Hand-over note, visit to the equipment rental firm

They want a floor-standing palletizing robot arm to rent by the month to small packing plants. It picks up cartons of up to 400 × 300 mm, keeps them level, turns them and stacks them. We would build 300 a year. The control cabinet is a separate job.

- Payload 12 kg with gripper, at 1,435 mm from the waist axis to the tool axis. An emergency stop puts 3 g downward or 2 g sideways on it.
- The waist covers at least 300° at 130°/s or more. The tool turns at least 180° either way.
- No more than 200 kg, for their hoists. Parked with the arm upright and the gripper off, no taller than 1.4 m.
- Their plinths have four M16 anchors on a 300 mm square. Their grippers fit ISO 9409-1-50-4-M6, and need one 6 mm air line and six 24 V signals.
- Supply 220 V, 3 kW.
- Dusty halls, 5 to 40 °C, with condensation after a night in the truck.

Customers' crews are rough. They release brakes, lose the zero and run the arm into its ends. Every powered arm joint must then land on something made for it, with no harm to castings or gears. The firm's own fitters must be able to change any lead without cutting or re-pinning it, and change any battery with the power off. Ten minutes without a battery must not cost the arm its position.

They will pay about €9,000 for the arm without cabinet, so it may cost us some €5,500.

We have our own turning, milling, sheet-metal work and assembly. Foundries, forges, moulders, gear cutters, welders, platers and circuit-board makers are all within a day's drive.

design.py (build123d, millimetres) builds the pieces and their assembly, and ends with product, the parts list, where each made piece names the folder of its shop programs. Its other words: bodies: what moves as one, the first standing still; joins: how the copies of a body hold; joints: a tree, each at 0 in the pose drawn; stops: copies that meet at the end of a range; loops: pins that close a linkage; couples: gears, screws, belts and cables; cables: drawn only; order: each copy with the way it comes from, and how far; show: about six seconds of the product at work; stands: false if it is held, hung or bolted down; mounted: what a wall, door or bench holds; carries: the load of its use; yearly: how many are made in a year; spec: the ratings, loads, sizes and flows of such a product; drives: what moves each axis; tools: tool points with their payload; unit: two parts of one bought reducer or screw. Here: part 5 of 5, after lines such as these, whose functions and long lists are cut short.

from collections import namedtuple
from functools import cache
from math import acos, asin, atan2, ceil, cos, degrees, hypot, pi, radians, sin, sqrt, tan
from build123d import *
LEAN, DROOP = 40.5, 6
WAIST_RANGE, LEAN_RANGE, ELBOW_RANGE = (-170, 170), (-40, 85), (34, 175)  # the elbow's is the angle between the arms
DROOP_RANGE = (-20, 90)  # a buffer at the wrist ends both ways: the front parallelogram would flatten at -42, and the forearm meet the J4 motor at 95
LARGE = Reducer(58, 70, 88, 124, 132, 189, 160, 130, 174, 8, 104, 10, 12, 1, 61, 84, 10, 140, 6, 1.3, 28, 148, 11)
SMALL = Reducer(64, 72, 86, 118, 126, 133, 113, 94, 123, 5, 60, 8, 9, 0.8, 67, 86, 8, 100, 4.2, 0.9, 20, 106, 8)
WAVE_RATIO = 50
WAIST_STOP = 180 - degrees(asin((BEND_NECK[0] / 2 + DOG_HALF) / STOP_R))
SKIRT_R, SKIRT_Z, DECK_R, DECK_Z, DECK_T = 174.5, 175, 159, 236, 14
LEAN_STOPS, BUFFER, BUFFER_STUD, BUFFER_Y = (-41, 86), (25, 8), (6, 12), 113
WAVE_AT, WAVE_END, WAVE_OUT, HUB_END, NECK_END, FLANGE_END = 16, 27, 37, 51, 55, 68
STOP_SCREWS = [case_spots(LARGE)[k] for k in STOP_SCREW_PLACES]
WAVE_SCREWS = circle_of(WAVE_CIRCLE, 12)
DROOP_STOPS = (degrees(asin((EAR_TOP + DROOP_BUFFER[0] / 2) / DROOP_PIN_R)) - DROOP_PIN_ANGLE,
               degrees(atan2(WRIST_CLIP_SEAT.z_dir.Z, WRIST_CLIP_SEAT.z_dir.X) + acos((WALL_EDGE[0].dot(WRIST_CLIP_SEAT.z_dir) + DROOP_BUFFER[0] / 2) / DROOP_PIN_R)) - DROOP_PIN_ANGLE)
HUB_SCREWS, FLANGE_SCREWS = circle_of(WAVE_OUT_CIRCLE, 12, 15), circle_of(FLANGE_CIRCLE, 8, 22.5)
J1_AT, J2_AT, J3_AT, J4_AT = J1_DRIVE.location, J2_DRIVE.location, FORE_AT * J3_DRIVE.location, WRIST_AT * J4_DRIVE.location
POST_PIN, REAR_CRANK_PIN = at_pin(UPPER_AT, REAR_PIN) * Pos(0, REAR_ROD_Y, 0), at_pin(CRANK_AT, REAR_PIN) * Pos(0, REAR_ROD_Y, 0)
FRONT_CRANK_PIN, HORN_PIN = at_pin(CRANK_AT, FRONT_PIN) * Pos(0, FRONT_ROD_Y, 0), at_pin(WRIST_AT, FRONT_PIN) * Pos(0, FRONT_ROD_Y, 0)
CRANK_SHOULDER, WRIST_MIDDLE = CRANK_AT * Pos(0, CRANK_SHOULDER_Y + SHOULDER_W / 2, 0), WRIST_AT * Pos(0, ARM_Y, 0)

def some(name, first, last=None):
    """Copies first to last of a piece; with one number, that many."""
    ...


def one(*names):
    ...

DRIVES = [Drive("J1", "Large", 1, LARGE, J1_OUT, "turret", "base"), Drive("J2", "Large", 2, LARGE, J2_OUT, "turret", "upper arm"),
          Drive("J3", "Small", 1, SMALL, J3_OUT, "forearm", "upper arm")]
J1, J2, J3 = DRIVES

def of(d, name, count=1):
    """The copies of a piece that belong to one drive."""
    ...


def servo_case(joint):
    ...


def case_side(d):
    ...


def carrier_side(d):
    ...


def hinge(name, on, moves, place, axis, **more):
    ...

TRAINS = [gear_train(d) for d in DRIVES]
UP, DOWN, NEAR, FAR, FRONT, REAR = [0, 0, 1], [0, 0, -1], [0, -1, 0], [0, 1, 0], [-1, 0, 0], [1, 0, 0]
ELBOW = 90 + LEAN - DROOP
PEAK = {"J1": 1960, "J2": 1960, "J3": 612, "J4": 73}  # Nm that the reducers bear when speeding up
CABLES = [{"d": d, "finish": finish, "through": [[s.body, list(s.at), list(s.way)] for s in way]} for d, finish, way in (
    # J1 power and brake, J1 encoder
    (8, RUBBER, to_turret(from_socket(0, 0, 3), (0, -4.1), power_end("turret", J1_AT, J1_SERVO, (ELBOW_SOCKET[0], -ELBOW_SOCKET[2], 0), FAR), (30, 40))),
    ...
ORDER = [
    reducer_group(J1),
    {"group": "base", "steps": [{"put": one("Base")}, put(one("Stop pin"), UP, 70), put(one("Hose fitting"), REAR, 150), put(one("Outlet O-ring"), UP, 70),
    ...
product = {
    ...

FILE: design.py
    "bodies": {
        "base": one("Base") + some("Harness clamp", 2) + some("Harness clamp screw", 2) + carrier_side(J1),
        "turret": [*one("Turret", "Rod post", "Shoulder stop", "Shoulder cable clamp", "Rod pin", "Right rod end ball"), *case_side(J1), *case_side(J2),
                   *some("Harness clamp", 3, 6), *some("Harness clamp screw", 3, 6), "Earth lug-2", "Bonding screw-1", "Pin washer-2", *some("Grease plug", 2),
                   *some("Post screw", 4), *some("Post dowel", 2), *some("Shoulder stop screw", len(STOP_SCREWS)), *some("Shoulder buffer", 2), *some("Shoulder clamp screw", 2),
                   "Duct cover-1", *some("Duct grommet", 2), *some("Cover screw", 4)],
        "upper arm": [*one("Upper arm", "Crank shaft", "Preload sleeve", "Pivot washer", "Pivot nut", "Entry block"), *carrier_side(J2), *carrier_side(J3),
                      "Earth lug-3", "Bonding screw-2", "Shoulder cable clamp-2", *some("Shoulder clamp screw", 3, 4), *some("Entry block screw", 2), *some("Grease plug", 3, 4),
                      *some("Crank shaft screw", 6), *some("Bearing cone", 2)],
        "forearm": [*one("Forearm", "Service bracket", "Air outlet", "Tool socket", "Droop pin", "Droop buffer"), *case_side(J3), *some("Forearm grease plug", 2), *some("Bracket screw", 2),
                    *some("Bulkhead nut", 2, 3), *some("Forearm clip", 2), *some("Lead clip", 2), *some("Clip screw", 4), *some("Bearing cup", 3, 4), *some("Pivot seal", 2, 3)],
        "crank": [*one("Bell crank", "Crank cap", "Pivot seal", "Crank stud", "Stud nut", "Pin washer", "Left rod end ball"), "Rod pin-2", "Right rod end ball-2",
                  *some("Bearing cup", 2), *some("Cap screw", 4)],
        "wrist": [*one("Wrist bracket", "Wrist shaft", "Short seal sleeve", "Long seal sleeve", "J4 housing", "Flexspline", "Horn stud", "J4 motor O-ring", "J4 housing O-ring"), *servo_case("J4"),
                  "Preload sleeve-2", "Pivot washer-2", "Pivot nut-2", "Rod pin-3", "Left rod end ball-2", "Lead clip-3", "Clip screw-5", *some("Bearing cone", 3, 4),
                  *some("Wave gear screw", len(WAVE_SCREWS)), *some("J4 motor screw", 4)],
        "flange": [*one("Tool flange", "Output hub", "Circular spline", "Flange dowel", "Hub O-ring"), *some("Hub screw", len(HUB_SCREWS)), *some("Flange screw", len(FLANGE_SCREWS))],
        "J4 rotor": one("J4 rotor", "J4 key", "Wave generator", "Wave generator screw"),
        **{body: [f"{rod}-1", *[f"{hand} {part}-{n}" for hand in ("Right", "Left") for part in ("rod end", "lock nut")]]
           for n, (body, rod) in enumerate((("rear rod", "Rear tie rod"), ("front rod", "Front tie rod")), 1)},
        **{name: copies for bodies, _, _ in TRAINS for name, copies in bodies.items()},
    },
    "joins": [*[[copy, "Connector plate-1", "press"] for copy in some("Standoff", 4)],
              ["Stop pin-1", "Base-1", "glue"], ["Droop pin-1", "Forearm-1", "press"], ["Droop buffer-1", "Droop pin-1", "glue"],
              *[[copy, "Turret-1", "press"] for copy in some("Post dowel", 2)],
              *[[f"Carrier dowel-{d.joint[1]}", of(d, "reducer carrier")[0], "press"] for d in DRIVES], ["Flange dowel-1", "Tool flange-1", "press"],
              *[[copy, "Bell crank-1", "press"] for copy in ("Bearing cup-1", "Bearing cup-2", "Pivot seal-1")],
              *[[copy, "Forearm-1", "press"] for copy in ("Bearing cup-3", "Bearing cup-4", "Pivot seal-2", "Pivot seal-3")]],
    "joints": [
        hinge("J1", "base", "turret", Pos(0, 0, SKIRT_Z), UP, range=list(WAIST_RANGE)),
        # J2 and J3 limit each other: their sum is the forearm's droop, which the controller keeps within the wrist pivot's range.
        hinge("J2", "turret", "upper arm", J2_AT * Pos(0, 0, LARGE.flange), NEAR, range=[a - LEAN for a in LEAN_RANGE], after={"J3": 42}),
        hinge("J3", "upper arm", "forearm", J3_AT * Pos(0, 0, SMALL.flange), NEAR, range=[ELBOW - a for a in ELBOW_RANGE[::-1]], after={"J2": 7}),
        hinge("wrist pivot", "forearm", "wrist", WRIST_MIDDLE, NEAR, range=[DROOP - a for a in DROOP_RANGE[::-1]]),
        hinge("J4", "wrist", "flange", J4_AT * Pos(0, 0, WAVE_END), DOWN, range=[-360, 360]),
        hinge("crank pivot", "upper arm", "crank", CRANK_SHOULDER, NEAR),
        hinge("rear rod pivot", "turret", "rear rod", POST_PIN, NEAR),
        hinge("front rod pivot", "crank", "front rod", FRONT_CRANK_PIN, NEAR),
        hinge("J4 rotor", "wrist", "J4 rotor", J4_AT, DOWN),
        *[joint for _, joints, _ in TRAINS for joint in joints],
    ],
    "stops": [*[{"joint": "J1", "at": k * WAIST_STOP, "between": ["Turret-1", "Bending pin-1"]} for k in (-1, 1)],
              *[{"joint": "J2", "at": lean - LEAN, "between": ["Upper arm-1", f"Shoulder buffer-{n}"]} for n, lean in enumerate(LEAN_STOPS, 1)],
              *[{"joint": "wrist pivot", "at": DROOP - droop, "between": ["Wrist bracket-1", "Droop buffer-1"]} for droop in DROOP_STOPS]],
    "loops": [{"between": ["rear rod", "crank"], "at": list(REAR_CRANK_PIN.position), "axis": NEAR},
              {"between": ["front rod", "wrist"], "at": list(HORN_PIN.position), "axis": NEAR}],
    "couples": [*[couple for _, _, couples in TRAINS for couple in couples],
                {"follows": "J4 rotor", "drive": "J4", "ratio": WAVE_RATIO + 1, "between": ["Wave generator-1", "Circular spline-1"], "unit": True}],
    # Rated: motor torque x ratio x 0.8 (0.6 on J4), and no more than the reducer bears
    "drives": [{"joint": "J1", "by": one("J1 motor", "J1 rotor"), "rated": 784, "peak": PEAK["J1"], "speed": 148, "brake": True},
               {"joint": "J2", "by": one("J2 motor", "J2 rotor"), "rated": 690, "peak": PEAK["J2"], "speed": 148, "brake": True},
               {"joint": "J3", "by": one("J3 motor", "J3 rotor"), "rated": 230, "peak": PEAK["J3"], "speed": 198, "brake": True},
               {"joint": "J4", "by": one("J4 motor", "J4 rotor"), "rated": 33, "peak": PEAK["J4"], "speed": 360, "brake": True}],
    "tools": [{"on": "Tool flange-1", "at": list((J4_AT * Pos(0, 0, FLANGE_END)).position), "payload_kg": 12}],
    "cables": CABLES,
    "order": ORDER,
    "show": [{"move": {"J2": 25, "J3": 18}, "seconds": 1.1}, {"move": {"J2": -42, "J3": 44}, "seconds": 1.2},
             {"move": {"J1": 110, "J4": 180}, "seconds": 1.3}, {"move": {"J2": 8, "J3": 42}, "seconds": 1.1},
             {"move": {"J2": -20, "J3": 25}, "seconds": 0.7}, {"move": {"J1": 0, "J2": 0, "J3": 0, "J4": 0}, "seconds": 1.4}],
    "stands": False,
    "mounted": one("Base"),
    "carries": [{"on": one("Tool flange"), "newtons": 118}],
    "spec": {"grams": 175000, "volts": 220, "watts": 3000, "mates": [["Tool flange-1", "PCD 50"], ["Base-1", "holes 300"]],
             # The payload in an emergency stop, at 3 g downward and 2 g sideways, and the drives' peak torques
             "loads": [*[{"on": "Tool flange-1", "newtons": newtons, "way": way} for newtons, way in ((355, DOWN), (235, FRONT), (235, NEAR))],
                       *[{"joint": joint, "newton_metres": peak} for joint, peak in PEAK.items()]]},
}
